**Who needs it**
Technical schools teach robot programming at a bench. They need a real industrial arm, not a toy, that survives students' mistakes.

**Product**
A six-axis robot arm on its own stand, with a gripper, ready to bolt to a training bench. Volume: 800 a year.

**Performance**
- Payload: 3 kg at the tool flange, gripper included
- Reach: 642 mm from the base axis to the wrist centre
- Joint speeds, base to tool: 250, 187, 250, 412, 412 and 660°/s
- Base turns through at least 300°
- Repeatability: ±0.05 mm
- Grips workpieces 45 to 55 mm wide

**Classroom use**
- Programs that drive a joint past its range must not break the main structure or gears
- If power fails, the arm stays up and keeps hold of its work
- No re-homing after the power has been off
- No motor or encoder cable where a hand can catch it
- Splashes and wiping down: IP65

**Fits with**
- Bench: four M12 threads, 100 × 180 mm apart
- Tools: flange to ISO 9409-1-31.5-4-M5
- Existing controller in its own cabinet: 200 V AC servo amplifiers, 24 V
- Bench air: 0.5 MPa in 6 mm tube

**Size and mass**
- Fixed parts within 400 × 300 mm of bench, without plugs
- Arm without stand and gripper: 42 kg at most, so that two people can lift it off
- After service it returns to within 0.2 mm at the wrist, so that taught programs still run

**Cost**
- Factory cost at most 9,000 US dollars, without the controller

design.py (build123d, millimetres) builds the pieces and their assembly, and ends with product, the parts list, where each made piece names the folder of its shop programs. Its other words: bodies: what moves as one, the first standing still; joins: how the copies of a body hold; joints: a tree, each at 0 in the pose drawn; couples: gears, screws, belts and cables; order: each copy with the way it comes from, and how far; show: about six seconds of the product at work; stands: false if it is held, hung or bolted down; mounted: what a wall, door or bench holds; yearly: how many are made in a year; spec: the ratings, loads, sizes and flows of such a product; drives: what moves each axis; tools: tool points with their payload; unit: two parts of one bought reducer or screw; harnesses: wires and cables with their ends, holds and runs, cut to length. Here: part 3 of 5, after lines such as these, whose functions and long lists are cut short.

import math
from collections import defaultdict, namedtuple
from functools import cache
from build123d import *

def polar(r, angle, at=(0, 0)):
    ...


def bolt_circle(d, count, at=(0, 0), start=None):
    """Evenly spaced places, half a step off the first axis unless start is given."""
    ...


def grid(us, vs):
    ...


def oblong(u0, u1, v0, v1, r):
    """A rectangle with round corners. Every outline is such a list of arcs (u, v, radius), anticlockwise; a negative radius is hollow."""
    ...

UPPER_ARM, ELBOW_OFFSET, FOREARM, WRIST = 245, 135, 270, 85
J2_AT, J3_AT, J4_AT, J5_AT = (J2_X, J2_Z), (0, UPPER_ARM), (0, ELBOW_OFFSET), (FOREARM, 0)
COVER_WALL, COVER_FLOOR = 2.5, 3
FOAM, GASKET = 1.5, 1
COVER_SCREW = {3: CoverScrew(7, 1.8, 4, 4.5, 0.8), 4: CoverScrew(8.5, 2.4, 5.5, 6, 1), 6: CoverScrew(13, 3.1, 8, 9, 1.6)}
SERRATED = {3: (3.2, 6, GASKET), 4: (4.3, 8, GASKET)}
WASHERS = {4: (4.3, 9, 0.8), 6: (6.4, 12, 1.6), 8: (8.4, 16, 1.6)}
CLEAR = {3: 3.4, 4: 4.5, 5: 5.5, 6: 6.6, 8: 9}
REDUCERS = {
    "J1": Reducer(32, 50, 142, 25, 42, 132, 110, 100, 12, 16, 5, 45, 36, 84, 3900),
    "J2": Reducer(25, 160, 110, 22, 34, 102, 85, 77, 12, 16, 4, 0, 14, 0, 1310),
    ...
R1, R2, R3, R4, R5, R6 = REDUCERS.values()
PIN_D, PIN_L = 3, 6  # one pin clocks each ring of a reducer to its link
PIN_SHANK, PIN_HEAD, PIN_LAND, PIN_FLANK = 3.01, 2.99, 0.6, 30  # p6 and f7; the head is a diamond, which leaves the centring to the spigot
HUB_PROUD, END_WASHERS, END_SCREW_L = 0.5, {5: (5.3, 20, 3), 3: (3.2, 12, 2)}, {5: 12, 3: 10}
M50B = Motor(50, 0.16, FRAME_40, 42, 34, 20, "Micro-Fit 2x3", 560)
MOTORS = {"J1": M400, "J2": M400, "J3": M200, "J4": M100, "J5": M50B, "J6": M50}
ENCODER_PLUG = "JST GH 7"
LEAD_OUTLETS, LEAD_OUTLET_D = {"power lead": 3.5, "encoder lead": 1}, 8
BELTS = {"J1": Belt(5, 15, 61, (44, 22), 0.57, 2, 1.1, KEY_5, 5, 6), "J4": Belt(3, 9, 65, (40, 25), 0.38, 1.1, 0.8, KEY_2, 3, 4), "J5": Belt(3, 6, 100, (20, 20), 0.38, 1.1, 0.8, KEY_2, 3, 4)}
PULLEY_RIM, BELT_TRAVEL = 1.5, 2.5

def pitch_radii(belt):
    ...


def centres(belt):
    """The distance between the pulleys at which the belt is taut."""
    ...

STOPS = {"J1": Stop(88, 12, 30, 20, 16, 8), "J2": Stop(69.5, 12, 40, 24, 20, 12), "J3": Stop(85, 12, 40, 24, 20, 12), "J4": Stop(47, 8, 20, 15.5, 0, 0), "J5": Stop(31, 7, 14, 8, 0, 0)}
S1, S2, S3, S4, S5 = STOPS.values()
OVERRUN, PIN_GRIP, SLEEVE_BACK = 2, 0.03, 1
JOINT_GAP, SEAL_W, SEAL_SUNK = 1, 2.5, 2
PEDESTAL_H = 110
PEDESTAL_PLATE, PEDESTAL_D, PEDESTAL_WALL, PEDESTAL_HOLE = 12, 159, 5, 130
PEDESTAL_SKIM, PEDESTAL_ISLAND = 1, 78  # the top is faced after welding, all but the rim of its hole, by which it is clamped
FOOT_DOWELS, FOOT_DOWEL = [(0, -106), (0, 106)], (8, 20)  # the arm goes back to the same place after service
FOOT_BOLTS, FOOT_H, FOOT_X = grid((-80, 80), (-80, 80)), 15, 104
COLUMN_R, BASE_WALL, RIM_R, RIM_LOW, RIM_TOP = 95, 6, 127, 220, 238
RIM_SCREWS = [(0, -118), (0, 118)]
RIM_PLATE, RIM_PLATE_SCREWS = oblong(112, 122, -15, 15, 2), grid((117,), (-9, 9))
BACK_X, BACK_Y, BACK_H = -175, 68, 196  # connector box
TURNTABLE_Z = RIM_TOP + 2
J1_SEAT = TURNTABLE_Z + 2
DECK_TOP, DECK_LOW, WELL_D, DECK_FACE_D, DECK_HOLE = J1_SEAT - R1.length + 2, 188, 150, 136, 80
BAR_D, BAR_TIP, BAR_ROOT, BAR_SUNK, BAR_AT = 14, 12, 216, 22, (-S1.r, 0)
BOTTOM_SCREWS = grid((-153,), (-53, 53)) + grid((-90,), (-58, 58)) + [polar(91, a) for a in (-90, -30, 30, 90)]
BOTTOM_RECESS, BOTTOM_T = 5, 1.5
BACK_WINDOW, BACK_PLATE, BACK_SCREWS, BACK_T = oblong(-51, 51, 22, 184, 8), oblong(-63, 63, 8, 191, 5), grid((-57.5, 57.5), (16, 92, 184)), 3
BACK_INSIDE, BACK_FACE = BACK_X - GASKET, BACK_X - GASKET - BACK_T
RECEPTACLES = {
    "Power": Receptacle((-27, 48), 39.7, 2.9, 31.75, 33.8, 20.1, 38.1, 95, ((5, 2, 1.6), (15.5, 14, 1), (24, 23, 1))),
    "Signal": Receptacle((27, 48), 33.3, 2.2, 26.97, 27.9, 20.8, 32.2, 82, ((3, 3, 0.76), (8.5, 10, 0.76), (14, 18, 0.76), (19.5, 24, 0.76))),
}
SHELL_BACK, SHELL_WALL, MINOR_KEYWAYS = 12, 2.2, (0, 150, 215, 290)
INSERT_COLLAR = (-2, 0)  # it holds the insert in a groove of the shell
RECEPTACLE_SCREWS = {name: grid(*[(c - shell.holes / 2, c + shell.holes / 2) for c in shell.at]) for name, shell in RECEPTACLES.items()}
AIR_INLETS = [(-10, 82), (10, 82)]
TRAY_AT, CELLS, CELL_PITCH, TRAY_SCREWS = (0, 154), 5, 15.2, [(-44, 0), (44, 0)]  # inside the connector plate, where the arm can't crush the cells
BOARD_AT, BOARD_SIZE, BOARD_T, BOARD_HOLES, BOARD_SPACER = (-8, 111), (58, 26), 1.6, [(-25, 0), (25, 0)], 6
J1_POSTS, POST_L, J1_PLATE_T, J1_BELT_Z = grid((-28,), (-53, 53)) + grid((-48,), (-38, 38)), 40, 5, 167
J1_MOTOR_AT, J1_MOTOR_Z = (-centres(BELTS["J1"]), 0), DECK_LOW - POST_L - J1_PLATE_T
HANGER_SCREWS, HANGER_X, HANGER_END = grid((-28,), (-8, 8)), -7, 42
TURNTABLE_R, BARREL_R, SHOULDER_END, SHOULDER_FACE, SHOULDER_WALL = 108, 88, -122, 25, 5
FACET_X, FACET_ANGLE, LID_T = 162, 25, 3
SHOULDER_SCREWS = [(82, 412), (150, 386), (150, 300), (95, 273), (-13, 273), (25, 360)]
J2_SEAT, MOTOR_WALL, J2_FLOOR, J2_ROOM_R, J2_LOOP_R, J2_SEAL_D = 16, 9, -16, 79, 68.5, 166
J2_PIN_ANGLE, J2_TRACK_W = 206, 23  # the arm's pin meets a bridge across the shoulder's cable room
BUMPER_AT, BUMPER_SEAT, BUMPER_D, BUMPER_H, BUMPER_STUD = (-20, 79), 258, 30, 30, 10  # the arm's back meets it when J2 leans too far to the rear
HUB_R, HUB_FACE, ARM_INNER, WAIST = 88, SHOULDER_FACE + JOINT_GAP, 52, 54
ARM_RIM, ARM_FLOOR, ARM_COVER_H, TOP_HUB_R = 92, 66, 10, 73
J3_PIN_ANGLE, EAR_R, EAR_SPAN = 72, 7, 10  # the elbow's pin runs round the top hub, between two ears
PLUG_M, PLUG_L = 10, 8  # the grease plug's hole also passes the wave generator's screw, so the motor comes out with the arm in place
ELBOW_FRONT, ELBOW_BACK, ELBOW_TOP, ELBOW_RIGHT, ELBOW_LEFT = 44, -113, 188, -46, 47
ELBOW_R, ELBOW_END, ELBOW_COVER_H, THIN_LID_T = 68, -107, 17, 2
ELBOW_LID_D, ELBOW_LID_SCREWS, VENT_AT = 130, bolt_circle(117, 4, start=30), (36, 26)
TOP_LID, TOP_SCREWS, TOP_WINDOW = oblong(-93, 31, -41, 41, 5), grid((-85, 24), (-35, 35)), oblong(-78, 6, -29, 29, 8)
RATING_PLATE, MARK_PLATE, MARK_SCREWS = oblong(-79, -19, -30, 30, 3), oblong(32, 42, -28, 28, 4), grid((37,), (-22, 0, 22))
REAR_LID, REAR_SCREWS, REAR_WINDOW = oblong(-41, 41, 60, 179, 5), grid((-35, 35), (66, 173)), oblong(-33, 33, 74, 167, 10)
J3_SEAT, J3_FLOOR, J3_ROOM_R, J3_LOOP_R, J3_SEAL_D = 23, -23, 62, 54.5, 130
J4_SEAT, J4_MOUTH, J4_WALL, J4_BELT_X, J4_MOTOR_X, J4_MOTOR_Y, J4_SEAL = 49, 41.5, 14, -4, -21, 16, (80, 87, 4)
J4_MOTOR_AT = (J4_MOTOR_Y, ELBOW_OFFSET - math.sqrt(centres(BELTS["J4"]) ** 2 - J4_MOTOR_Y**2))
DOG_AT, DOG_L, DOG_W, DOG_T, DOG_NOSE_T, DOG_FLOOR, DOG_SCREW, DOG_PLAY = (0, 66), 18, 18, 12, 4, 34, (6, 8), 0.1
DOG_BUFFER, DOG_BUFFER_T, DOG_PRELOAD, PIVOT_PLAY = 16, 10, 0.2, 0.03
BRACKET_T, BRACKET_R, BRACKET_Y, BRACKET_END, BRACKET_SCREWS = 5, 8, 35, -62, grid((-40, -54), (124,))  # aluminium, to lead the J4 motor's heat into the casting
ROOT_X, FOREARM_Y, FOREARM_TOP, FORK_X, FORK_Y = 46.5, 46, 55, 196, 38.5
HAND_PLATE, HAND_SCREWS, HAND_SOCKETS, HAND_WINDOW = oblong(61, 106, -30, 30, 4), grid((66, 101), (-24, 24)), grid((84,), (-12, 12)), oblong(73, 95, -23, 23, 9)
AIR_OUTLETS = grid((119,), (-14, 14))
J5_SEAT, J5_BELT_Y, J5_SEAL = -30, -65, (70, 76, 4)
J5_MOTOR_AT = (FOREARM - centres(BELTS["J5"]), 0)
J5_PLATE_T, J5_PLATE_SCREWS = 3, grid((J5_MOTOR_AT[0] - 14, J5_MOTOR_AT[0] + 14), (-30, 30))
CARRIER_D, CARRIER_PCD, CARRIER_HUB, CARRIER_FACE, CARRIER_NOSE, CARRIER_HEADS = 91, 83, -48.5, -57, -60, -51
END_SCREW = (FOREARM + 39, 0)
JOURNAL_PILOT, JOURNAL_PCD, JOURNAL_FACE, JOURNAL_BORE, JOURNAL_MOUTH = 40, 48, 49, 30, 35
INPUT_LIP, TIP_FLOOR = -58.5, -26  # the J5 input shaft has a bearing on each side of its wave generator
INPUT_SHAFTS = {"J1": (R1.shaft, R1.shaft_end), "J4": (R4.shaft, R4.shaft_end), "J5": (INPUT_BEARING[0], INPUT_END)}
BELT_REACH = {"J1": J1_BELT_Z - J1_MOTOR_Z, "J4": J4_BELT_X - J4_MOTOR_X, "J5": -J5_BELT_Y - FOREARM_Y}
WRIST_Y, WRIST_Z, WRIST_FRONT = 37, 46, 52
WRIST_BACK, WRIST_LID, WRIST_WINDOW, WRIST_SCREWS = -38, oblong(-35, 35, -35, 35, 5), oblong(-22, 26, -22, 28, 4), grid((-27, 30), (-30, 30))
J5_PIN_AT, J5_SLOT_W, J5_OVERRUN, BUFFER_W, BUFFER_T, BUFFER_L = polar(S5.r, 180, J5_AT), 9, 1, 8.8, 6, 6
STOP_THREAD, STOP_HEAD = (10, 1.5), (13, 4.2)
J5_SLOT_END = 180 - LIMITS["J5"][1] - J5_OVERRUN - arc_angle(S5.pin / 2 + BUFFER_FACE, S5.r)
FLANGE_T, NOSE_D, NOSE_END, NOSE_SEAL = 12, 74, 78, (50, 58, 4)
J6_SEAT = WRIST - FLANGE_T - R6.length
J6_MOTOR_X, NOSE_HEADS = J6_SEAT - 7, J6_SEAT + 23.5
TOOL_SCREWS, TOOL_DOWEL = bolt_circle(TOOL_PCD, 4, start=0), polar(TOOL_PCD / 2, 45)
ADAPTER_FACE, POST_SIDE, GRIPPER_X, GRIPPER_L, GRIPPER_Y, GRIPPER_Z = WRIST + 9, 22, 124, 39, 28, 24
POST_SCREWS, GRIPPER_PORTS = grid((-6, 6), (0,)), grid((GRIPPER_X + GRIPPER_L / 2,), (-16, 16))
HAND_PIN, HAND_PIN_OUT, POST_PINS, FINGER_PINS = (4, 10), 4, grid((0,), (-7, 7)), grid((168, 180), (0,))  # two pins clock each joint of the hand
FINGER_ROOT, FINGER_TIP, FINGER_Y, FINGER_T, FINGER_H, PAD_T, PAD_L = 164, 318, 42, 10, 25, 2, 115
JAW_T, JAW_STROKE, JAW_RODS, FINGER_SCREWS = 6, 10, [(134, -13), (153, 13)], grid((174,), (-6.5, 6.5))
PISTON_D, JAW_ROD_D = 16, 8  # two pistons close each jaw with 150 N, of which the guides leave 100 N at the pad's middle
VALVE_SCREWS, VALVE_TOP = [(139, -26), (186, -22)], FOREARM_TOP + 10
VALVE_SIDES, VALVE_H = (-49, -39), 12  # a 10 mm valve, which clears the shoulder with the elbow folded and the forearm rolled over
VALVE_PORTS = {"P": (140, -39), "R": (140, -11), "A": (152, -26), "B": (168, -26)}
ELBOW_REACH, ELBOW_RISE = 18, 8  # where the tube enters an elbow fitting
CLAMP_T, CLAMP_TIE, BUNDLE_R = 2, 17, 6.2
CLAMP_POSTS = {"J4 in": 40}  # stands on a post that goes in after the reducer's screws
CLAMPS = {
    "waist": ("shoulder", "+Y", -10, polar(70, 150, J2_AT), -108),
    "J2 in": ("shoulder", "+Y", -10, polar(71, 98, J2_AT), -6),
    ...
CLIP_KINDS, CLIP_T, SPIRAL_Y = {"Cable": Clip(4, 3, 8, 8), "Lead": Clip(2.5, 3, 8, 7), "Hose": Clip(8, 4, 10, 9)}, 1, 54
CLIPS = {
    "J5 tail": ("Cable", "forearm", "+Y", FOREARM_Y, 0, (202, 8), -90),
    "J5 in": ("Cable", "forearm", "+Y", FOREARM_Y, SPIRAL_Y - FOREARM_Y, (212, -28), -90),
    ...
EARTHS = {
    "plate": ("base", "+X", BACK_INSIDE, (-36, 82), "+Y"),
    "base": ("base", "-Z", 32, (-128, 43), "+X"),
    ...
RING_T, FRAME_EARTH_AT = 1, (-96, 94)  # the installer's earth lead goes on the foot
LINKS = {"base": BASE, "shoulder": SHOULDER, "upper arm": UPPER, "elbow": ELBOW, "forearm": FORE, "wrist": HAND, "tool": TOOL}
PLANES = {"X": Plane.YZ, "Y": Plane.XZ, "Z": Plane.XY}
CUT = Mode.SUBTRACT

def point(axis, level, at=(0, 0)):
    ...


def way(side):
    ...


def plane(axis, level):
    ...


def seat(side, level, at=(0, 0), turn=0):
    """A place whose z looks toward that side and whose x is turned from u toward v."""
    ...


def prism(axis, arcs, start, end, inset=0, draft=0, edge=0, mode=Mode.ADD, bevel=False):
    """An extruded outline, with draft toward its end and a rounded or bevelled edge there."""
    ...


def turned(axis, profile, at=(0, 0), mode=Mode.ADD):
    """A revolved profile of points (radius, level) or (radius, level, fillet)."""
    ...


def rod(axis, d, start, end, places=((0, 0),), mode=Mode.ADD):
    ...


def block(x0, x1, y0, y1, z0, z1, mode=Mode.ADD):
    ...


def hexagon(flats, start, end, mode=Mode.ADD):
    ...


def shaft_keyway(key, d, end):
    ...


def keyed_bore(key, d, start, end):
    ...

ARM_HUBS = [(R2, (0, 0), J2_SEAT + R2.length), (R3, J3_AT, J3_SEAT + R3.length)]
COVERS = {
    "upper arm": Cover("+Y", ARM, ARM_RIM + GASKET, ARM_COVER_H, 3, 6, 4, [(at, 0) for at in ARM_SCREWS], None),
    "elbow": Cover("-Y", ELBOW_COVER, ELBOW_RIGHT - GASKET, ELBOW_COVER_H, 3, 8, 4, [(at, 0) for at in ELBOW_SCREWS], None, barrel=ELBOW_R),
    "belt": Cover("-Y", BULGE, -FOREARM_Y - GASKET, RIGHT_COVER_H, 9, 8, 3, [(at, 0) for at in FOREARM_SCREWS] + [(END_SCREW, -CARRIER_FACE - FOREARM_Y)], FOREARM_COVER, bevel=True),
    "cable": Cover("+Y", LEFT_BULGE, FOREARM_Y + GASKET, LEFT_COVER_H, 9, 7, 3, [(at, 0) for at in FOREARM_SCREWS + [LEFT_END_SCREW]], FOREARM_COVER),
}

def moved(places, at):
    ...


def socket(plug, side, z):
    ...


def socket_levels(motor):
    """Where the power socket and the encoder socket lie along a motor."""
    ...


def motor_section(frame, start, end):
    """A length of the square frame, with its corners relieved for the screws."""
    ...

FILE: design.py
@cache
def motor_stator(motor):
    frame = motor.frame
    with BuildPart() as stator:
        block(-frame.side / 2, frame.side / 2, -frame.side / 2, frame.side / 2, -frame.flange, 0)
        rod("Z", frame.corner, -frame.flange, 0, mode=Mode.INTERSECT)
        rod("Z", CLEAR[frame.screw], -frame.flange, 0, bolt_circle(frame.pcd, 4), CUT)
        motor_section(frame, -motor.stator, -frame.flange)
        rod("Z", frame.pilot, 0, frame.pilot_h)
        rod("Z", frame.side / 2 + 1, 4 - motor.stator, -frame.flange - 2, mode=CUT)
        rod("Z", frame.shaft + 0.06, -motor.stator, 0, mode=CUT)
        rod("Z", frame.shoulder + 0.06, -frame.flange - 2, frame.pilot_h, mode=CUT)
        if not motor.brake:
            socket(motor.plug, frame.side, socket_levels(motor)[0])
    return stator.part


@cache
def motor_rotor(motor):
    """Shaft and magnets, with the brake's disc and the encoder's."""
    frame, rear = motor.frame, -motor.stator - motor.brake
    with BuildPart() as rotor:
        rod("Z", frame.shaft, rear - 8, frame.shaft_l)
        chamfer(rotor.faces().sort_by(Axis.Z)[-1].edges(), 0.3)
        rod("Z", frame.shoulder, -frame.flange - 2.1, frame.shoulder_h)
        rod("Z", frame.side / 2, 4.1 - motor.stator, -frame.flange - 2.1)
        rod("Z", frame.side / 2, rear - 8, rear - 7)
        if motor.brake:
            rod("Z", 0.7 * frame.side, -motor.stator - 6, -motor.stator - 2)
        shaft_keyway(frame.key, frame.shaft, frame.shaft_l)
        rod("Z", frame.end_screw, frame.shaft_l - 10, frame.shaft_l, mode=CUT)
    return rotor.part


@cache
def motor_brake(motor):
    frame, rear = motor.frame, -motor.stator - motor.brake
    with BuildPart() as brake:
        motor_section(frame, rear, -motor.stator)
        rod("Z", 0.7 * frame.side + 1, -motor.stator - 6.2, -motor.stator - 1.8, mode=CUT)
        rod("Z", frame.shaft + 1, rear, -motor.stator, mode=CUT)
        socket(motor.plug, frame.side, socket_levels(motor)[0])
    return brake.part


@cache
def motor_encoder(motor):
    frame, rear = motor.frame, -motor.stator - motor.brake
    with BuildPart() as encoder:
        motor_section(frame, rear - motor.encoder, rear)
        rod("Z", frame.side / 2 + 4, rear - 12, rear, mode=CUT)
        socket("encoder lead" if motor.plug in LEAD_OUTLETS else ENCODER_PLUG, frame.side, socket_levels(motor)[1])
    return encoder.part


@cache
def encoder_board(motor):
    """The encoder's circuit, with its read head under the disc."""
    floor, d = -motor.stator - motor.brake - 12, motor.frame.side / 2 + 4
    with BuildPart() as board:
        rod("Z", d, floor, floor + BOARD_T)
        block(-3.5, 3.5, -3.5, 3.5, floor, floor + 2.6)
        block(d / 2 - 7, d / 2 - 2, -3, 3, floor, floor + 3.6)
    return board.part


def belt_point(belt, s, h):
    """The point that lies s along the loop, clockwise from the top of the first pulley, and h outside the pitch line."""
    (r1, r2), span = pitch_radii(belt), centres(belt)
    a = math.asin((r1 - r2) / span)
    run, wrap = span * math.cos(a), r2 * (math.pi - 2 * a)
    if s < run:
        return (r1 + h) * math.sin(a) + s * math.cos(a), (r1 + h) * math.cos(a) - s * math.sin(a)
    if s < run + wrap:
        return polar(r2 + h, 90 - math.degrees(a + (s - run) / r2), (span, 0))
    if s < 2 * run + wrap:
        x, y = belt_point(belt, 2 * run + wrap - s, h)
        return x, -y
    return polar(r1 + h, math.degrees(a - (s - 2 * run - wrap) / r1) - 90)


def toothed_belt(belt):
    r1, r2 = pitch_radii(belt)
    tooth = [(-0.28, 0), (-0.13, belt.depth), (0.13, belt.depth), (0.28, 0)]
    with BuildPart() as loop:
        prism("Z", [(0, 0, r1 + belt.back), (centres(belt), 0, r2 + belt.back)], -belt.width / 2, belt.width / 2)
        inside = Wire.make_polygon([belt_point(belt, (k + 0.5 + u) * belt.pitch, -belt.land - h) for k in range(belt.teeth) for u, h in tooth])
        extrude(Face(inside), amount=belt.width, both=True, mode=CUT)
    return loop.part


def toothed_wheel(belt, which, face):
    """A pulley's teeth, with a groove along +x; gives the radius of their tips."""
    teeth, r = belt.pulleys[which], pitch_radii(belt)[which] - belt.land
    groove = [(-0.36, 0), (-0.22, belt.depth + 0.15), (0.22, belt.depth + 0.15), (0.36, 0)]
    extrude(Face(Wire.make_polygon([polar(r - h, (k + u) * 360 / teeth) for k in range(teeth) for u, h in groove])), amount=face, both=True)
    return r


def input_pulley(axis):
    """Without flanges, so that the belt slides on. One set screw bears on the key, and one on the shaft, square to it."""
    belt = BELTS[axis]
    face = belt.width / 2 + PULLEY_RIM
    with BuildPart() as wheel:
        r = toothed_wheel(belt, 0, face)
        keyed_bore(belt.key, INPUT_SHAFTS[axis][0], -face, face)
        for side in "XY":
            rod(side, belt.set_screw, 0, r + 1, mode=CUT)
    return wheel.part


def motor_pulley(axis):
    """Flanged, with a keyed hub that reaches the shaft's shoulder and a counterbore for the end washer."""
    belt, frame, reach = BELTS[axis], MOTORS[axis].frame, BELT_REACH[axis]
    face, rim, washer = belt.width / 2 + 0.5, belt.width / 2 + PULLEY_RIM, END_WASHERS[frame.end_screw][1]
    with BuildPart() as wheel:
        r = toothed_wheel(belt, 1, face)
        for sign in (-1, 1):
            rod("Z", round(2 * r + 4), sign * face, sign * rim)
        rod("Z", washer + 5, frame.shoulder_h - reach, -rim)
        rod("Z", washer + 1, frame.shaft_l + HUB_PROUD - reach, rim, mode=CUT)
        keyed_bore(frame.key, frame.shaft, -reach, rim)
    return wheel.part


@cache
def parallel_key(key):
    with BuildPart() as part:
        with BuildSketch():
            SlotOverall(key.length, key.width)
        extrude(amount=key.width)
        chamfer(part.faces().filter_by(Axis.Z).edges(), key.edge)
    return part.part


@cache
def make_reducer_pin():
    r, shank, neck, lead = PIN_HEAD / 2, PIN_SHANK / 2, PIN_L / 2, PIN_D / 10
    land_edge = polar(r, math.degrees(math.acos(PIN_LAND / PIN_HEAD)))
    with BuildPart() as diamond:
        turned("Z", [(0, 0), (shank - lead, 0), (shank, lead), (shank, neck), (r, neck), (r, PIN_L - lead), (r - lead, PIN_L), (0, PIN_L)])
        with BuildSketch(Plane.XY.offset(neck)):
            with Locations(land_edge):
                Rectangle(r, PIN_D, rotation=PIN_FLANK, align=(Align.MIN, Align.MAX))
            mirror(about=Plane.XZ)
            mirror(about=Plane.YZ)
        extrude(amount=PIN_L - neck, mode=CUT)
    return diamond.part


def ring(bore, outside, width):
    with BuildPart() as part:
        rod("Z", outside, 0, width)
        rod("Z", bore, 0, width, mode=CUT)
    return part.part


@cache
def serrated_washer(m):
    bore, d, t = SERRATED[m]
    with BuildPart() as washer:
        add(ring(bore, d, t))
        with PolarLocations(d / 2, 2 * m + 3):
            Box(d / 4, 0.3, 2 * t, mode=CUT)
    return washer.part


def bearing_ring(sizes, outer):
    bore, outside, width = sizes
    race = round(bore + 0.32 * (outside - bore), 1)
    return ring(race + 0.06, outside, width) if outer else ring(bore, race, width)


@cache
def lip_seal(bore, outside, width):
    a, b = bore / 2, outside / 2 + 0.08
    with BuildPart() as seal:
        turned("Z", [(a + 0.4, 0), (b, 0), (b, width), (b - 1, width), (b - 1, 1), (a + 1.2, 1), (a + 1, width - 0.5), (a, width - 0.5), (a, width - 1.5)])
    return seal.part


def face_seal(d, width, gap):
    """The lip stands 0.5 higher than the joint's gap lets it."""
    foot, lip = gap / 2 + 1, SEAL_SUNK + gap + 0.5
    with BuildPart() as seal:
        turned("Z", [((d - width) / 2, 0), ((d + width) / 2, 0), ((d + width) / 2, foot), (d / 2 + 0.4, foot + 0.4), (d / 2 + 0.9, lip), (d / 2 + 0.2, lip), ((d - width) / 2, foot)])
    return seal.part


def stop_sleeve(stop):
    """Stretched onto its pin."""
    return ring(stop.pin - 0.2, stop.sleeve, stop.sleeve_l)


def make_j2_bumper():
    with BuildPart() as bumper:
        turned("Z", [(0, -BUMPER_STUD), (4, -BUMPER_STUD), (4, 0), (BUMPER_D / 2, 0), (BUMPER_D / 2, BUMPER_H, 2), (0, BUMPER_H)])
    return bumper.part


@cache
def make_j4_buffer():
    with BuildPart() as buffer:
        block(-DOG_BUFFER / 2, DOG_BUFFER / 2, -DOG_BUFFER / 2, DOG_BUFFER / 2, 0, DOG_BUFFER_T)
    return buffer.part


def make_j5_stop_screw():
    """DIN 922"""
    (m, _), (head, head_h) = STOP_THREAD, STOP_HEAD
    with BuildPart() as stop:
        turned("Z", [(0, -S5.length), (S5.pin / 2, -S5.length, 0.5), (S5.pin / 2, -S5.sunk), (m / 2, -S5.sunk), (m / 2, 0), (head / 2, 0), (head / 2, head_h, 1.5), (0, head_h)])
        block(-head, head, -1, 1, head_h / 2, head_h, CUT)
    return stop.part


@cache
def o_ring(bore, cord=1.5):
    with BuildPart() as seal:
        Torus((bore + cord) / 2, cord / 2)
    return seal.part


HEADS = {"Cap": {3: (5.5, 3, 2.5), 4: (7, 4, 3), 5: (8.5, 5, 4), 6: (10, 6, 5), 8: (13, 8, 6)}, "Button": {3: (5.7, 1.65, 2), 4: (7.6, 2.2, 2.5), 5: (9.5, 2.75, 3)}}
STANDARDS = {"Cap": "ISO4762", "Button": "ISO7380", "Set": "ISO4026"}


@cache
def screw(kind, m, length):
    shank = [(0, -length), (0.38 * m, -length), (m / 2, 0.12 * m - length), (m / 2, 0)]
    d, h, key = HEADS[kind][m] if kind in HEADS else (m, 0, m / 2)
    head = {"Cap": [(d / 2, 0), (d / 2, 0.9 * h), (0.45 * d, h)], "Button": [(d / 2, 0), (d / 2, 0.15 * h), (0.42 * d, 0.55 * h), (0.25 * d, h)], "Set": []}[kind]
    with BuildPart() as part:
        turned("Z", shank + head + [(0, h)])
        hexagon(key, h - 0.4 * m, h, CUT)
    return part.part


@cache
def cover_screw(m, grip, play=0):
    size = COVER_SCREW[m]
    shoulder = (size.shoulder - play) / 2
    with BuildPart() as part:
        turned("Z", [(0, -grip - size.thread), (m / 2, -grip - size.thread), (m / 2, -grip), (shoulder, -grip), (shoulder, 0), (size.head / 2, 0), (size.head / 2, size.head_h, m / 4), (0, size.head_h)])
        block(-size.head, size.head, -size.slot / 2, size.slot / 2, size.head_h / 2, size.head_h, CUT)
    return part.part


@cache
def make_grease_plug():
    with BuildPart() as plug:
        rod("Z", PLUG_M, -PLUG_L, 0)
        hexagon(PLUG_M / 2, -PLUG_L / 2, 0, CUT)
    return plug.part


@cache
def standoff(m, flats, length, stud):
    with BuildPart() as post:
        hexagon(flats, 0, length)
        rod("Z", m, -stud, 0)
        rod("Z", m, length - min(2 * m, length - 0.5), length, mode=CUT)
    return post.part


@cache
def dowel(d, length):
    with BuildPart() as pin:
        rod("Z", d, 0, length)
        chamfer(pin.edges().filter_by(GeomType.CIRCLE), d / 10)
    return pin.part


def receptacle_shell(shell):
    """Three bayonet pegs outside, a master keyway and four minor ones inside; the square flange lies below z = 0."""
    bore = shell.barrel - 2 * SHELL_WALL
    with BuildPart() as housing:
        prism("Z", oblong(*2 * (-shell.flange / 2, shell.flange / 2), 3), -shell.flange_t, 0)
        rod("Z", shell.barrel, 0, shell.front)
        rod("Z", shell.barrel - 1, -SHELL_BACK, 0)
        with Locations((0, 0, shell.front - 4)), PolarLocations(shell.barrel / 2, 3, 60):
            Cylinder(1, 2.4, rotation=(0, 90, 0))
        rod("Z", bore, -SHELL_BACK, shell.front, mode=CUT)
        rod("Z", shell.barrel - SHELL_WALL, *INSERT_COLLAR, mode=CUT)
        for angle in (shell.keyway, *MINOR_KEYWAYS):
            with Locations(seat("+Z", shell.front, polar(bore / 2, angle), angle)):
                Box(2, 3.2 if angle == shell.keyway else 1.6, 2 * (shell.front - 3), mode=CUT)
        rod("Z", CLEAR[3], -shell.flange_t, 0, grid(*2 * [(-shell.holes / 2, shell.holes / 2)]), CUT)
    return housing.part


def receptacle_insert(shell):
    """The pins stand deep in the shell; they are drawn in rings"""
    with BuildPart() as insert:
        rod("Z", shell.barrel - 2 * SHELL_WALL, -SHELL_BACK, 3)
        rod("Z", shell.barrel - SHELL_WALL, *INSERT_COLLAR)
        for circle, count, d in shell.rings:
            rod("Z", d, 3, 8, bolt_circle(circle, count))
    return insert.part


@cache
def bulkhead_union(tube):
    """Takes a 4 mm tube inside, below z = 0, and one of that size outside."""
    with BuildPart() as union:
        hexagon(14, 0, 4)
        turned("Z", [(2, -12), (5, -12), (5, -9), (6, -9), (6, 1), (tube / 2 + 3, 2), (tube / 2 + 3, 13), (tube / 2 + 1.5, 13), (tube / 2 + 1.5, 15), (tube / 2 + 3, 15), (tube / 2 + 3, 16), (tube / 2, 16), (tube / 2, 1), (2, -1)])
        rod("Z", 2.5, -1, 5, mode=CUT)
    return union.part


@cache
def make_push_in_fitting():
    with BuildPart() as fitting:
        hexagon(10, 0, 4)
        turned("Z", [(0, -4), (2.5, -4), (2.5, 1), (4.9, 1), (4.9, 14.5), (3.5, 14.5), (3.5, 15.7), (4.7, 15.7), (4.7, 16.7), (2, 16.7), (2, 5), (0, 5)])
        rod("Z", 2.5, -4, 6, mode=CUT)
    return fitting.part


@cache
def make_push_in_elbow():
    """It swivels on its stud; the tube goes in from +x."""
    with BuildPart() as elbow:
        turned("Z", [(0, -4), (2.5, -4), (2.5, 0), (4.8, 0), (4.8, 13), (0, 13)])
        hexagon(8, 13, 16)
        rod("X", 9, 0, ELBOW_REACH, [(0, ELBOW_RISE)])
        rod("X", 4, 0, ELBOW_REACH, [(0, ELBOW_RISE)], CUT)
        rod("Z", 2.5, -4, 9, mode=CUT)
    return elbow.part


@cache
def make_speed_controller():
    """The same elbow with a needle."""
    with BuildPart() as elbow:
        add(make_push_in_elbow())
        turned("Z", [(0, 16), (2, 16), (2, 19), (3.2, 19), (3.2, 23), (0, 23)])
    return elbow.part


@cache
def make_hand_socket():
    with BuildPart() as body:
        hexagon(17, 0, 4)
        rod("Z", 12, -8, 0)
        rod("Z", 15, 4, 10)
        rod("Z", 12, 2, 10, mode=CUT)
    return body.part


def make_socket_cap():
    with BuildPart() as cap:
        turned("Z", [(0, -6), (6, -6), (6, 0), (10, 0), (10, 5, 2), (0, 5)])
    return cap.part


def make_hand_plug():
    with BuildPart() as plug:
        turned("Z", [(0, -7), (6, -7), (6, 0), (10, 0), (10, 12, 1), (8, 12), (8, 24), (4, 30), (0, 30)])
    return plug.part


def make_vent_plug():
    with BuildPart() as plug:
        turned("Z", [(0, -LID_T - 2), (2.6, -LID_T - 2), (3.35, -LID_T), (3, -LID_T), (3, 0), (5, 0), (5, 2, 1), (0, 2)])
        block(-1.6, 1.6, -4, 4, -LID_T - 2, 0, CUT)
    return plug.part


@cache
def p_clip(kind):
    d, m, width, reach = CLIP_KINDS[kind]
    eye = [(reach, d / 2 + CLIP_T + 0.1)]
    with BuildPart() as clip:
        prism("Z", oblong(-width / 2, reach, -width / 2, width / 2, 1), 0, CLIP_T)
        rod("Y", d + 2 * CLIP_T, -width / 2, width / 2, eye)
        rod("Y", d, -width / 2, width / 2, eye, CUT)
        rod("Z", CLEAR[m], 0, CLIP_T, mode=CUT)
    return clip.part


CELL_PLACES = [(CELL_PITCH * (k - (CELLS - 1) / 2), 9) for k in range(CELLS)]


def make_cell_tray():
    with BuildPart() as tray:
        block(-38.8, 38.8, -28, 28, 0, 11.5)
        prism("Z", [(*at, 3.8) for at in TRAY_SCREWS], 0, 2)
        rod("Y", 14.5, -25.25, 25.25, CELL_PLACES, CUT)
        rod("Z", CLEAR[3], 0, 2, TRAY_SCREWS, CUT)
    return tray.part


@cache
def make_cell():
    with BuildPart() as cell:
        turned("Z", [(0, -25.25), (7.25, -25.25), (7.25, 24), (2.5, 24), (2.5, 25.25), (0, 25.25)])
    return cell.part


def make_valve_base():
    with BuildPart() as base:
        prism("Z", oblong(133, 191, -53, 10, 2), FOREARM_TOP, VALVE_TOP)
        rod("Z", CLEAR[3], FOREARM_TOP, VALVE_TOP, VALVE_SCREWS, CUT)
        rod("Z", 5, VALVE_TOP - 6, VALVE_TOP, VALVE_PORTS.values(), CUT)
    return base.part


def make_valve_body():
    with BuildPart() as body:
        prism("Z", oblong(170, 205, *VALVE_SIDES, 1), VALVE_TOP, VALVE_TOP + VALVE_H)
        block(191, 205, *VALVE_SIDES, FOREARM_TOP, VALVE_TOP)
    return body.part


def make_valve_coil():
    with BuildPart() as coil:
        prism("X", oblong(*VALVE_SIDES, FOREARM_TOP, VALVE_TOP + 4, 1.5), 205, 236)
    return coil.part


def make_gripper_body():
    with BuildPart() as body:
        prism("Y", oblong(GRIPPER_X, GRIPPER_X + GRIPPER_L, -GRIPPER_Z, GRIPPER_Z, 2), -GRIPPER_Y, GRIPPER_Y)
        for sign in (-1, 1):
            rods = [(x, sign * z) for x, z in JAW_RODS]
            rod("Y", PISTON_D + 0.06, sign * 4, sign * (JAW_STROKE + 10), rods, CUT)
            rod("Y", JAW_ROD_D + 0.06, -GRIPPER_Y, GRIPPER_Y, rods, CUT)
        rod("X", CLEAR[4], GRIPPER_X, GRIPPER_X + GRIPPER_L, POST_SCREWS, CUT)
        rod("X", 8, GRIPPER_X + GRIPPER_L - 6, GRIPPER_X + GRIPPER_L, POST_SCREWS, CUT)
        rod("X", HAND_PIN[0], GRIPPER_X, GRIPPER_X + HAND_PIN_OUT + 0.5, POST_PINS, CUT)
        rod("Z", 5, GRIPPER_Z - 4.5, GRIPPER_Z, GRIPPER_PORTS, CUT)
    return body.part


@cache
def make_gripper_jaw():
    with BuildPart() as jaw:
        prism("Y", oblong(GRIPPER_X + 2, FINGER_ROOT + 20, -20, 20, 3), FINGER_Y, FINGER_Y + JAW_T)
        rod("Y", JAW_ROD_D, JAW_STROKE - GRIPPER_Y - 3, FINGER_Y, JAW_RODS)
        rod("Y", PISTON_D, JAW_STROKE + 4, JAW_STROKE + 10, JAW_RODS)
        rod("Y", 11, FINGER_Y + JAW_T, FINGER_Y + JAW_T + 2.5, JAW_RODS)
        rod("Y", HAND_PIN[0], FINGER_Y, FINGER_Y + JAW_T, FINGER_PINS, CUT)
        rod("Y", CLEAR[4], FINGER_Y, FINGER_Y + JAW_T, FINGER_SCREWS, CUT)
    return jaw.part


def make_gripper_switch():
    with BuildPart() as switch:
        block(GRIPPER_X + 8, GRIPPER_X + 30, -2, 2, GRIPPER_Z, GRIPPER_Z + 4)
    return switch.part


# ---------------------------------------------------------------- where each copy goes, in the order of assembly
# Every thread goes in with medium threadlocker, which also seals the holes that are tapped through; cap screws are class 12.9.
# Reducer faces, motor flanges at J2, J3 and J6, journal and nose get liquid gasket; pressed pins and pressed bearing rings get retaining compound.
# The J4 motor and its bracket are bedded on heat-conducting paste.
PLACES, BODIES, JOINS, SCREWS, COVER_SCREWS, EARTH_SCREWS, CLIPPED = defaultdict(list), defaultdict(list, base=[]), [], {}, {}, {}, {}


def spot(link, *xyz):
    return [round(c, 3) for c in (LINKS[link] * Pos(*xyz)).position]


def heading(link, toward):
    """A side such as "-Y", or a vector, of a link in the product's frame."""
    v = way(toward) if isinstance(toward, str) else Vector(toward)
    return [round(c, 6) for c in (LINKS[link] * Pos(v)).position - LINKS[link].position]


def lay(side, level, thickness):
    """The place of a flat piece on the face at that level."""
    return plane(side[1], level).location * Pos(0, 0, -thickness * (PLANES[side[1]].z_dir.dot(way(side)) < 0))


def copy_of(piece, link, place=Pos(), body=None):
    PLACES[piece].append(LINKS[link] * place)
    BODIES[body or link].append(name := f"{piece}-{len(PLACES[piece])}")
    return name


def put(copies, link, side, travel=60):
    return {"put": copies, "from": heading(link, side), "travel": travel}


def first(*copies):
    return {"put": list(copies)}


def fit(piece, link, side, places=(Pos(),), travel=60, body=None, **joins):
    """Copies that come from one side of a link; press, glue, snap or weld name what they are joined to."""
    copies = [copy_of(piece, link, place, body) for place in places]
    JOINS.extend([name, other, how] for name in copies for how, other in joins.items())
    return put(copies, link, side, travel)


def screw_piece(*size):
    SCREWS[name := "{} screw M{}x{}".format(*size)] = size
    return name


def screws(kind, m, length, link, side, level, places, travel=60, body=None):
    return fit(screw_piece(kind, m, length), link, side, [seat(side, level, at) for at in places], travel, body)


def washered_screws(m, length, link, side, level, places, travel=60):
    washers = fit(f"Washer M{m}", link, side, [seat(side, level, at) for at in places], travel)
    return [washers, screws("Cap", m, length, link, side, level + sum(way(side)) * WASHERS[m][2], places, travel)]


def cover_screws(m, thickness, link, side, heads, travel=60):
    """The screws for a lid of that thickness."""
    COVER_SCREWS[name := f"Cover screw M{m}x{GASKET + thickness:g}"] = m, GASKET + thickness
    return fit(name, link, side, heads, travel)


def lid(piece, seal, link, side, level, thickness, m, places):
    """A metal lid, or a group that is built on one, with its gasket and its earthing washer."""
    out = sum(way(side))
    face, length = level + out * (GASKET + thickness), 8 if (m, thickness) == (3, THIN_LID_T) else 10
    return [
        fit(seal, link, side, [lay(side, level, FOAM)]),
        fit(f"Serrated washer M{m}", link, side, [seat(side, level, places[0])]),
        put([piece], link, side) if piece[0] == "@" else fit(piece, link, side, [lay(side, level + out * GASKET, thickness)]),
        cover_screws(m, thickness, link, side, [seat(side, face, at) for at in places[1:]]),
        screws("Button", m, length, link, side, face, places[:1]),
    ]


def cover(piece, seal, link, name):
    side, _, rim, _, _, _, m, wells, *_ = COVERS[name]
    out = sum(way(side))
    heads = [seat(side, rim + out * (lift + COVER_FLOOR), at) for at, lift in wells]
    return [fit(seal, link, side, [lay(side, rim - out * GASKET, FOAM)], 90), fit(piece, link, side, travel=90), cover_screws(m, COVER_FLOOR, link, side, heads, 90)]


def led(step, link, *moves):
    """A step whose way in is several straight moves, listed from its place outward."""
    return {"put": step["put"], "path": [heading(link, move) for move in moves]}


def clamp(name, *moves):
    link, side, level, at, turn = CLAMPS[name]
    tongue = fit("Cable clamp", link, side, [seat(side, level, at, turn)], 150)
    return [led(tongue, link, *moves) if moves else tongue, screws("Button", 5, 8, link, side, level + way(side).Y * CLAMP_T, [at], 150)]


def clip(name):
    """The steps for a P-clip, with its post if it has one. It is noted as a hold for the harness."""
    kind, link, side, level, post, at, turn = CLIPS[name]
    (d, m, _, reach), out = CLIP_KINDS[kind], sum(way(side))
    top = level + out * post
    steps = [fit(f"Clip post {post}", link, side, [seat(side, level, at)])] if post else []
    steps += [fit(f"{kind} clip", link, side, [seat(side, top, at, turn)]), screws("Button", m, 2 * m, link, side, top + out * CLIP_T, [at])]
    CLIPPED[name] = {"by": steps[-2]["put"][0], "at": spot(link, point(side, top + out * (d / 2 + CLIP_T + 0.1), polar(reach, turn, at))), "along": heading(link, point(side, 0, polar(1, turn + 90)))}
    return steps


def stop_pin(axis, link, side, level, at, host):
    """An end stop's pin, pressed into the face at that level, and its sleeve if it has one."""
    stop, name = STOPS[axis], "Arm" if axis in ("J2", "J3") else axis
    foot = seat(side, level, at) * Pos(0, 0, -stop.sunk)
    steps = [fit(f"{name} stop pin", link, side, [foot], press=f"{host}-1")]
    if stop.sleeve:
        steps.append(fit(f"{name} stop sleeve", link, side, [foot * Pos(0, 0, stop.length - SLEEVE_BACK - stop.sleeve_l)], press=steps[0]["put"][0]))
    return steps


def earth_screw(name):
    link, side, level, at, _ = EARTHS[name]
    step = screws("Button", 4, 6, link, side, level + sum(way(side)) * RING_T, [at], 150)
    EARTH_SCREWS[name] = step["put"][0]
    return step


def bearing(name, link, side, place, outer, inner):
    """The two rings, each on its body."""
    return put([copy_of(f"{name} bearing {part} ring", link, place, body) for part, body in (("outer", outer), ("inner", inner))], link, side)


def pulley_places(axis, frame):
    """The two pulleys of a belt, turned so that a groove meets a tooth."""
    belt = BELTS[axis]
    teeth = [belt_point(belt, (k + 0.5) * belt.pitch, 0) for k in range(belt.teeth)]
    return [frame * Pos(x, 0, 0) * Rot(0, 0, math.degrees(math.atan2(v, u - x))) for x, (u, v) in ((0, min(teeth)), (centres(belt), max(teeth)))]


# Each axis: the link that carries its motor, the link on the joint's other side, and the reducer's place on the link that holds its hat
AXES = {
    "J1": ("base", "shoulder", "shoulder", seat("-Z", J1_SEAT)),
    "J2": ("shoulder", "upper arm", "shoulder", seat("+Y", J2_SEAT, J2_AT, 180)),
    "J3": ("elbow", "upper arm", "elbow", seat("+Y", J3_SEAT, turn=90)),
    "J4": ("elbow", "forearm", "forearm", seat("-X", J4_SEAT)),
    "J5": ("forearm", "wrist", "wrist", seat("-Y", J5_SEAT)),
    "J6": ("wrist", "tool", "wrist", seat("+X", J6_SEAT, turn=90)),
}
SPLINE_PLACES = {"J1": seat("-Z", J1_SEAT), "J2": seat("+Y", J2_SEAT), "J3": seat("+Y", J3_SEAT, J3_AT), "J4": seat("-X", J4_SEAT, J4_AT), "J5": seat("-Y", J5_SEAT, J5_AT), "J6": seat("+X", J6_SEAT)}
BELT_PLACES = {
    "J1": seat("+Z", J1_BELT_Z, turn=180),
    "J4": seat("+X", J4_BELT_X, J4_AT, math.degrees(math.atan2(J4_MOTOR_AT[1] - ELBOW_OFFSET, J4_MOTOR_Y))),
    "J5": seat("-Y", J5_BELT_Y, J5_AT, 180),
}
PULLEY_PLACES = {axis: pulley_places(axis, frame) for axis, frame in BELT_PLACES.items()}
MOTOR_PLACES = {
    "J1": seat("+Z", J1_MOTOR_Z, J1_MOTOR_AT, 180),
    "J2": AXES["J2"][3] * Pos(0, 0, -MOTOR_WALL),
    "J3": AXES["J3"][3] * Pos(0, 0, -MOTOR_WALL),
    "J4": seat("+X", J4_MOTOR_X, J4_MOTOR_AT, 90),
    "J5": seat("-Y", -FOREARM_Y, J5_MOTOR_AT, 180),
    "J6": seat("+X", J6_MOTOR_X),
}
ROTOR_PLACES = MOTOR_PLACES | {"J6": seat("+X", J6_MOTOR_X, turn=90)} | {axis: PULLEY_PLACES[axis][1] * Pos(0, 0, -reach) for axis, reach in BELT_REACH.items()}

WAVE_PLACES = {axis: unit[3] for axis, unit in AXES.items()} | {
    "J1": PULLEY_PLACES["J1"][0] * Pos(0, 0, J1_SEAT - J1_BELT_Z) * Rot(180, 0, 0),
    "J4": PULLEY_PLACES["J4"][0] * Pos(0, 0, J4_SEAT - J4_BELT_X) * Rot(180, 0, 0),
    "J5": PULLEY_PLACES["J5"][0] * Pos(0, 0, J5_BELT_Y - J5_SEAT),
}
INPUT_PLACES = WAVE_PLACES | {"J5": PULLEY_PLACES["J5"][0] * Pos(0, 0, J5_BELT_Y)}
DRIVEN_BY = {}


def motor_name(motor):
    return f"Motor {motor.watts} W" + " braked" * (motor is M50B)


def key_in(axis, body, key, shaft, d, end):
    """A key, laid into the shaft that lies at that place."""
    return fit(f"Key {key.width}x{key.length}", AXES[axis][0], (shaft * Pos(1, 0, 0)).position - shaft.position, [shaft * seat("+X", d / 2 - key.shaft_depth, (0, end - (key.length + key.width) / 2), 90)], 80, f"{axis} {body}")


def motor(axis):
    """The steps for one motor: stator, rotor, brake if it has one, encoder and its board; then the shaft's key."""
    name, link, frame = motor_name(MOTORS[axis]), AXES[axis][0], MOTORS[axis].frame
    fixed = [copy_of(f"{name} {part}", link, MOTOR_PLACES[axis]) for part in ("stator", "brake", "encoder") if getattr(MOTORS[axis], part)]
    DRIVEN_BY[axis] = [fixed[0], copy_of(f"{name} rotor", link, ROTOR_PLACES[axis], f"{axis} rotor"), *fixed[1:]]
    return [first(*DRIVEN_BY[axis], copy_of(f"{name} encoder board", link, MOTOR_PLACES[axis])), key_in(axis, "rotor", frame.key, ROTOR_PLACES[axis], frame.shaft, frame.shaft_l)]


def motor_screws(axis, side, length, travel=150):
    frame = MOTORS[axis].frame
    heads = [MOTOR_PLACES[axis] * Pos(*at, -frame.flange) * Rot(180, 0, 0) for at in bolt_circle(frame.pcd, 4)]
    return fit(screw_piece("Cap", frame.screw, length), AXES[axis][0], side, heads, travel)


def wave_of(axis):
    return copy_of(f"{axis} wave generator", AXES[axis][0], WAVE_PLACES[axis], f"{axis} input" if axis in BELTS else f"{axis} rotor")


def reducer(axis, side, with_wave=True):
    driver, driven, holder, place = AXES[axis]
    rings = [copy_of(f"{axis} flexspline", holder, place), copy_of(f"{axis} circular spline", driven if holder == driver else driver, SPLINE_PLACES[axis])]
    return put([*rings, wave_of(axis)] if with_wave else rings, holder, side, 110)


def pin(axis, ring, host):
    """The pin for a reducer's "hat" or "spline", pressed into the piece that the ring is screwed to, with its lands along the bolt circle."""
    unit, (driver, driven, holder, place) = REDUCERS[axis], AXES[axis]
    link, place = (holder, place * Pos(unit.outer_pcd / 2, 0, 0)) if ring == "hat" else (driven if holder == driver else driver, SPLINE_PLACES[axis] * Pos(unit.inner_pcd / 2, 0, unit.length) * Rot(180, 0, 0))
    return fit("Reducer pin", link, (place * Pos(0, 0, 1)).position - place.position, [place * Pos(0, 0, -PIN_L / 2)], 110, press=f"{host}-1")


def hat_screws(axis, side, length):
    unit, (_, _, holder, place) = REDUCERS[axis], AXES[axis]
    return fit(screw_piece("Cap", unit.screw, length), holder, side, [place * Pos(*at, unit.ring) for at in bolt_circle(unit.outer_pcd, unit.count)], 110)


def spline_screws(axis, link, side, level, length, at=(0, 0), travel=60):
    unit = REDUCERS[axis]
    return screws("Cap", unit.screw, length, link, side, level, bolt_circle(unit.inner_pcd, unit.inner_count, at), travel)


def retainer(axis, side):
    """The washer and screw that clamp a wave generator or a pulley to the shoulder of its motor's shaft."""
    frame, link, body = MOTORS[axis].frame, AXES[axis][0], f"{axis} rotor"
    m, hub = frame.end_screw, ROTOR_PLACES[axis] * Pos(0, 0, frame.shaft_l + HUB_PROUD)
    return [fit(f"Shaft washer M{m}", link, side, [hub], body=body), fit(screw_piece("Cap", m, END_SCREW_L[m]), link, side, [hub * Pos(0, 0, END_WASHERS[m][2])], body=body)]


def motor_pulley_on(axis, side):
    return [fit(f"{axis} motor pulley", AXES[axis][0], side, [PULLEY_PLACES[axis][1]], body=f"{axis} rotor"), *retainer(axis, side)]


def input_pulley_on(axis, side):
    link, body, place, belt, (d, end) = AXES[axis][0], f"{axis} input", PULLEY_PLACES[axis][0], BELTS[axis], INPUT_SHAFTS[axis]
    grubs = [place * seat(toward, tip + belt.set_screw_l) for toward, tip in (("+X", d / 2 - belt.key.shaft_depth + belt.key.width), ("+Y", d / 2))]
    return [
        key_in(axis, "input", belt.key, INPUT_PLACES[axis], d, end),
        fit(f"{axis} input pulley", link, side, [place], body=body),
        *[fit(screw_piece("Set", belt.set_screw, belt.set_screw_l), link, (grub * Pos(0, 0, 1)).position - grub.position, [grub], 80, body) for grub in grubs],
    ]


def belt_on(axis):
    # With the motor slid in on its loose screws, the endless belt is laid between the motor pulley's flanges and slid sideways onto the
    # plain input pulley; then the motor is drawn back and its screws are tightened. The belt is listed as threaded
    # J1's and J4's run round the harness, and are changed without taking a contact out: J1's slips over the two receptacles when they are
    # unscrewed from their plate, and for J4's the forearm's plugs are parted and drawn back through the sleeve.
    return {"put": [copy_of(f"{axis} belt", AXES[axis][0], BELT_PLACES[axis])], "in_place": "threaded"}


def group(name, *steps):
    return {"group": name, "steps": list(steps)}


def hand_pins(side, level, places, host, body=None):
    return fit("Hand pin", "tool", side, [seat(side, level, at) * Pos(0, 0, HAND_PIN_OUT - HAND_PIN[1]) for at in places], 20, body, press=host)


def finger(body, out, inward):
    sign = way(out).Y
    name = copy_of("Finger", "tool", lay(inward, sign * FINGER_Y, FINGER_T), body)
    pad = fit("Finger pad", "tool", inward, [lay(inward, sign * (FINGER_Y - FINGER_T), PAD_T)], 20, body, glue=name)
    return [
        group(f"{body} finger", first(name), hand_pins(out, sign * FINGER_Y, FINGER_PINS, name, body), pad),
        led(first(f"@{body} finger"), "tool", (0, -sign * (HAND_PIN_OUT + 1), 0), (170, 0, 0)),
        screws("Button", 4, 16, "tool", out, sign * (FINGER_Y + JAW_T), FINGER_SCREWS, body=body),
    ]


ALONG_X, TRAY = seat("+X", 0), seat("+X", BACK_INSIDE, TRAY_AT)
SOCKET_LEVEL = FOREARM_TOP + GASKET + LID_T
ORDER = [
    group(
        "pedestal",  # fillet welds all round
        first(copy_of("Pedestal foot", "base", Pos(0, 0, -PEDESTAL_H))),
        fit("Pedestal tube", "base", "+Z", [Pos(0, 0, PEDESTAL_PLATE - PEDESTAL_H)], weld="Pedestal foot-1"),
        fit("Pedestal top", "base", "+Z", [Pos(0, 0, PEDESTAL_SKIM - PEDESTAL_PLATE)], weld="Pedestal tube-1"),
        fit("Foot dowel", "base", "+Z", [Pos(*at, PEDESTAL_SKIM - PEDESTAL_PLATE) for at in FOOT_DOWELS], press="Pedestal top-1"),
    ),
    group(
        "shoulder",
        first(copy_of("Shoulder", "shoulder")),
        *clamp("waist"),
        *clamp("J2 in"),
        fit("J1 sleeve", "shoulder", "-Z", [AXES["J1"][3]], press="Shoulder-1"),
        *stop_pin("J1", "shoulder", "-Z", TURNTABLE_Z, (S1.r, 0), "Shoulder"),
        fit("J2 bumper", "shoulder", "+Z", [Pos(*BUMPER_AT, BUMPER_SEAT)]),
        pin("J1", "hat", "Shoulder"),
        reducer("J1", "-Z"),
        hat_screws("J1", "-Z", 35),
        *input_pulley_on("J1", "-Z"),
        fit("J2 O ring", "shoulder", "+Y", [seat("+Y", J2_SEAT - 0.6, J2_AT)], 110),
        pin("J2", "hat", "Shoulder"),
        reducer("J2", "+Y"),
        hat_screws("J2", "+Y", 30),
        group("J2 drive", *motor("J2")),
        put(["@J2 drive"], "shoulder", "-Y", 180),
        motor_screws("J2", "-Y", 16),
        *retainer("J2", "+Y"),
    ),
    group(
        "J1 drive",
        *motor("J1"),
        fit("J1 motor plate", "base", "+Z", [Pos(0, 0, J1_MOTOR_Z)]),
        motor_screws("J1", "-Z", 14),
        *motor_pulley_on("J1", "+Z"),
        fit("J1 cable hanger", "base", "-Z", travel=150),
        screws("Button", 4, 8, "base", "-Z", J1_MOTOR_Z - CLAMP_T, HANGER_SCREWS, 150),
    ),
    group(
        "wrist",
        first(copy_of("Wrist housing", "wrist")),
        fit("Wrist O ring", "wrist", "+X", [seat("+X", J6_SEAT - 0.6)]),
        pin("J5", "hat", "Wrist housing"),
        pin("J6", "hat", "Wrist housing"),
        reducer("J6", "+X"),
        group("nose", first(copy_of("Wrist nose", "wrist", ALONG_X)), fit("J6 seal", "wrist", "-X", [seat("+X", J6_SEAT + R6.ring)], press="Wrist nose-1")),
        put(["@nose"], "wrist", "+X"),
        screws("Cap", R6.screw, 30, "wrist", "+X", NOSE_HEADS, bolt_circle(R6.outer_pcd, R6.count)),
        group("J6 drive", *motor("J6")),
        put(["@J6 drive"], "wrist", "-X", 120),
        motor_screws("J6", "-X", 10),
        *retainer("J6", "+X"),
        group(
            "flange",  # both pins are pressed into the loose flange, so that no press force reaches the J6 bearing
            first(copy_of("Tool flange", "tool", ALONG_X)),
            fit("Dowel", "tool", "+X", [seat("+X", WRIST - 5, TOOL_DOWEL)], press="Tool flange-1"),
            pin("J6", "spline", "Tool flange"),
        ),
        put(["@flange"], "tool", "+X"),
        spline_screws("J6", "tool", "+X", WRIST - FLANGE_T + 3, 10),
        bearing("Support", "wrist", "+Y", seat("-Y", WRIST_Y), "wrist", "forearm"),
        bearing("Tip", "wrist", "-Y", seat("-Y", TIP_FLOOR), "wrist", "J5 input"),
        fit("J5 buffer", "wrist", "+Y", [lay("+Y", WRIST_Y - BUFFER_T, BUFFER_T) * Rot(0, 0, a) * Pos(S5.r, 0, 0) * Rot(0, 0, turn) for a, turn in ((J5_SLOT_END, 0), (-J5_SLOT_END, 180))], glue="Wrist housing-1"),
        fit("Wrist O ring", "wrist", "-Y", [seat("-Y", J5_SEAT + 0.6)]),
    ),
    group(
        "J5 shaft",  # the wave generator's hub lies on a hollow anvil, and the shaft is pressed and bonded in, up to its collar
        first(wave_of("J5")),
        fit("J5 input shaft", "forearm", "-Y", [INPUT_PLACES["J5"]], body="J5 input"),
    ),
    group(
        "J5 input",
        first(copy_of("J5 carrier", "forearm", seat("-Y", 0, J5_AT))),
        pin("J5", "spline", "J5 carrier"),
        bearing("Input", "forearm", "+Y", seat("+Y", INPUT_LIP, J5_AT), "forearm", "J5 input"),
        put(["@J5 shaft"], "forearm", "+Y"),  # a sleeve through the carrier's nose backs the bearing's inner ring
        *input_pulley_on("J5", "-Y"),
    ),
    group(
        "J5 drive",
        *motor("J5"),
        fit("J5 motor plate", "forearm", "-Y", [lay("-Y", -FOREARM_Y, J5_PLATE_T)]),
        motor_screws("J5", "+Y", 8),
        *motor_pulley_on("J5", "-Y"),
    ),
    group(
        "forearm",
        first(copy_of("Forearm", "forearm")),
        *clamp("J4 out"),
        put(["@wrist"], "forearm", "+X", 130),
        fit("J5 stop screw", "forearm", "+Y", [seat("+Y", FOREARM_Y, J5_PIN_AT)]),
        fit("J5 journal", "forearm", "+Y", [seat("+Y", 0, J5_AT)]),
        screws("Button", 3, 10, "forearm", "+Y", JOURNAL_FACE, bolt_circle(JOURNAL_PCD, 4, J5_AT)),
        reducer("J5", "-Y", with_wave=False),
        hat_screws("J5", "-Y", 25),
        fit("J5 seal", "forearm", "-Y", [seat("+Y", -FORK_Y - 0.2 - J5_SEAL[2], J5_AT)], press="Forearm-1"),
        put(["@J5 input"], "forearm", "-Y"),  # turned by its pulley, the wave generator slides into the flexspline, and the shaft's tip into its bearing
        screws("Cap", 3, 12, "forearm", "-Y", CARRIER_HEADS, bolt_circle(CARRIER_PCD, 6, J5_AT)),
        spline_screws("J5", "forearm", "-Y", CARRIER_FACE, 10, J5_AT),
        put(["@J5 drive"], "forearm", "-Y", 130),
        *washered_screws(4, 10, "forearm", "-Y", -FOREARM_Y - J5_PLATE_T, J5_PLATE_SCREWS),
        belt_on("J5"),
        fit("Air outlet", "forearm", "+Z", [seat("+Z", FOREARM_TOP, at) for at in AIR_OUTLETS]),
        *clip("J5 out"),
        *clip("J5 in"),
        *clip("J5 tail"),
        fit("J4 sleeve", "forearm", "-X", [AXES["J4"][3]], press="Forearm-1"),
        pin("J4", "hat", "Forearm"),
        *stop_pin("J4", "forearm", "-X", ROOT_X, polar(S4.r, 90), "Forearm"),
        reducer("J4", "-X"),
        hat_screws("J4", "-X", 25),
        *input_pulley_on("J4", "-X"),
    ),
    group(
        "J4 drive",
        *motor("J4"),
        fit("J4 motor bracket", "elbow", "+X", travel=80),
        motor_screws("J4", "-X", 12),
        *motor_pulley_on("J4", "+X"),
    ),
    group(
        "elbow",
        first(copy_of("Elbow", "elbow")),
        fit("J3 O ring", "elbow", "+Y", [seat("+Y", J3_SEAT - 0.6)]),
        pin("J3", "hat", "Elbow"),
        pin("J4", "spline", "Elbow"),
        fit("J4 buffer", "elbow", "+X", [seat("+X", DOG_FLOOR, DOG_AT) * Pos(sign * ((DOG_W + DOG_BUFFER) / 2 - DOG_PRELOAD), (DOG_L - 1) / 2, 0) for sign in (-1, 1)], glue="Elbow-1"),
        fit("J4 stop dog", "elbow", "+X", [seat("+X", DOG_FLOOR, DOG_AT)]),
        fit("Dog screw", "elbow", "+X", [seat("+X", DOG_FLOOR + DOG_SCREW[1], DOG_AT)]),
        reducer("J3", "+Y"),
        hat_screws("J3", "+Y", 25),
        group("J3 drive", *motor("J3")),
        put(["@J3 drive"], "elbow", "-Y", 170),
        motor_screws("J3", "-Y", 16),
        *retainer("J3", "+Y"),
        fit("J3 face seal", "elbow", "+Y", [seat("+Y", ELBOW_LEFT - SEAL_SUNK)], glue="Elbow-1"),
        *stop_pin("J3", "elbow", "+Y", ELBOW_LEFT, polar(S3.r, J3_PIN_ANGLE), "Elbow"),
        fit("J4 seal", "elbow", "+X", [seat("+X", J4_MOUTH - J4_SEAL[2], J4_AT)], press="Elbow-1"),
        put(["@forearm"], "elbow", "+X", 100),
        spline_screws("J4", "elbow", "-X", J4_WALL, 16, J4_AT, 160),
        led(first("@J4 drive"), "elbow", (1.5, 0, 7), (0, -160, 0)),
        screws("Button", 5, 12, "elbow", "-Y", BRACKET_Y - BRACKET_T, BRACKET_SCREWS, 160),
        belt_on("J4"),
        *clamp("J3 out", (0, -8, 0), (0, 0, 30), (0, -100, 0)),
        fit("Clamp post", "elbow", "-Y", [seat("-Y", CLAMPS["J4 in"][2] + CLAMP_POSTS["J4 in"], CLAMPS["J4 in"][3])], 150),
        *clamp("J4 in"),
    ),
    group(
        "connector plate",
        first(copy_of("Connector plate", "base", lay("-X", BACK_INSIDE, BACK_T))),
        *[put([copy_of(f"{name} receptacle {part}", "base", seat("-X", BACK_INSIDE, shell.at, 180)) for part in ("shell", "insert")], "base", "+X") for name, shell in RECEPTACLES.items()],
        *[screws("Cap", 3, 6, "base", "+X", BACK_INSIDE + shell.flange_t, RECEPTACLE_SCREWS[name]) for name, shell in RECEPTACLES.items()],
        fit("Air inlet", "base", "-X", [seat("-X", BACK_FACE, at) for at in AIR_INLETS]),
        fit("Cell tray", "base", "+X", [TRAY]),
        screws("Button", 3, 6, "base", "+X", BACK_INSIDE + 2, moved(TRAY_SCREWS, TRAY_AT)),
        fit("Board spacer", "base", "+X", [seat("+X", BACK_INSIDE, at) for at in moved(BOARD_HOLES, BOARD_AT)]),
        fit("Battery board", "base", "+X", [seat("+X", BACK_INSIDE + BOARD_SPACER, BOARD_AT)]),
        screws("Button", 3, 6, "base", "+X", BACK_INSIDE + BOARD_SPACER + BOARD_T, moved(BOARD_HOLES, BOARD_AT)),
        earth_screw("plate"),
        fit("Cell", "base", "+X", [TRAY * seat("+Y", 0, at) for at in CELL_PLACES], snap="Cell tray-1"),
    ),
    group(
        "hand plate",
        first(copy_of("Hand plate", "forearm", lay("+Z", FOREARM_TOP + GASKET, LID_T))),
        fit("Hand socket", "forearm", "+Z", [seat("+Z", SOCKET_LEVEL, at) for at in HAND_SOCKETS]),
    ),
    group(
        "upper arm",
        first(copy_of("Upper arm", "upper arm")),
        pin("J2", "spline", "Upper arm"),
        pin("J3", "spline", "Upper arm"),
        fit("J2 face seal", "upper arm", "-Y", [seat("-Y", HUB_FACE + SEAL_SUNK)], glue="Upper arm-1"),
        *stop_pin("J2", "upper arm", "-Y", HUB_FACE + SEAL_SUNK, polar(S2.r, J2_PIN_ANGLE), "Upper arm"),
        *clamp("J2 out"),
        *clamp("arm"),
        *clamp("J3 in"),
        earth_screw("upper arm"),
    ),
    first(copy_of("Base", "base")),
    pin("J1", "spline", "Base"),
    fit("J1 stop bar", "base", "+Z", [Pos(*BAR_AT, BAR_ROOT)], glue="Base-1"),
    screws("Button", 5, 8, "base", "+Z", RIM_TOP, RIM_SCREWS),
    fit("Rim plate", "base", "+Z", [Pos(0, 0, RIM_TOP)]),
    screws("Button", 3, 6, "base", "+Z", RIM_TOP + THIN_LID_T, RIM_PLATE_SCREWS),
    screws("Button", 4, 8, "base", "+Z", FOOT_H, [FRAME_EARTH_AT]),
    earth_screw("base"),
    fit("J1 face seal", "base", "+Z", [Pos(0, 0, RIM_TOP - SEAL_SUNK)], glue="Base-1"),
    put(["@shoulder"], "base", "+Z", 110),
    spline_screws("J1", "base", "-Z", DECK_LOW, 25, travel=230),
    fit("Motor post", "base", "-Z", [seat("-Z", DECK_LOW, at) for at in J1_POSTS], 220),
    put(["@J1 drive"], "base", "-Z", 200),  # reached from below, with the arm off its pedestal
    *washered_screws(6, 16, "base", "-Z", J1_MOTOR_Z, J1_POSTS, 190),
    belt_on("J1"),
    fit("Connector gasket", "base", "-X", [lay("-X", BACK_X, FOAM)]),
    put(["@connector plate"], "base", "-X"),
    cover_screws(4, BACK_T, "base", "-X", [seat("-X", BACK_FACE, at) for at in BACK_SCREWS]),
    put(["@upper arm"], "upper arm", "+Y", 110),
    spline_screws("J2", "upper arm", "+Y", ARM_FLOOR, 25),
    put(["@elbow"], "elbow", "-Y", 200),
    spline_screws("J3", "upper arm", "+Y", ARM_FLOOR, 20, J3_AT),
    fit("Grease plug", "upper arm", "+Y", [seat("+Y", ARM_FLOOR, at) for _, at, _ in ARM_HUBS]),
    earth_screw("elbow"),
    earth_screw("forearm"),
    *lid("@hand plate", "Hand gasket", "forearm", "+Z", FOREARM_TOP, LID_T, 3, HAND_SCREWS),
    *lid("Bottom plate", "Bottom gasket", "base", "-Z", BOTTOM_RECESS, BOTTOM_T, 4, BOTTOM_SCREWS),
    *lid("Shoulder lid", "Shoulder gasket", "shoulder", "-Y", SHOULDER_END, LID_T, 4, SHOULDER_SCREWS),
    *cover("Upper arm cover", "Upper arm gasket", "upper arm", "upper arm"),
    *cover("Elbow cover", "Elbow cover gasket", "elbow", "elbow"),
    *lid("Elbow lid", "Elbow lid gasket", "elbow", "-Y", ELBOW_END, LID_T, 4, ELBOW_LID_SCREWS),
    fit("Vent plug", "elbow", "-Y", [seat("-Y", ELBOW_END - GASKET - LID_T, VENT_AT)], snap="Elbow lid-1"),
    *lid("Rear lid", "Rear gasket", "elbow", "-X", ELBOW_BACK, THIN_LID_T, 4, REAR_SCREWS),
    *lid("Top lid", "Top gasket", "elbow", "+Z", ELBOW_TOP, THIN_LID_T, 4, TOP_SCREWS),
    fit("Rating plate", "elbow", "+Z", [Pos(0, 0, ELBOW_TOP + GASKET + THIN_LID_T)], glue="Top lid-1"),
    fit("Origin plate", "elbow", "+Z", [Pos(0, 0, ELBOW_TOP)]),
    screws("Button", 3, 6, "elbow", "+Z", ELBOW_TOP + THIN_LID_T, MARK_SCREWS),
    fit("Carrier gasket", "forearm", "-Y", [seat("-Y", CARRIER_FACE, END_SCREW)]),
    *cover("Belt cover", "Belt cover gasket", "forearm", "belt"),
    *cover("Cable cover", "Cable cover gasket", "forearm", "cable"),
    *lid("Wrist lid", "Wrist gasket", "wrist", "-X", WRIST_BACK, THIN_LID_T, 3, WRIST_SCREWS),
    put(["@pedestal"], "base", "-Z"),
    *[led(step, "base", (0, 0, 45), (0, y, 0)) for x, y in FOOT_BOLTS for step in (fit("Washer M8", "base", "+Z", [Pos(x, y, FOOT_H)]), screws("Cap", 8, 25, "base", "+Z", FOOT_H + WASHERS[8][2], [(x, y)]))],
    put([copy_of(f"Valve {part}", "forearm") for part in ("base", "body", "coil")], "forearm", "+Z"),
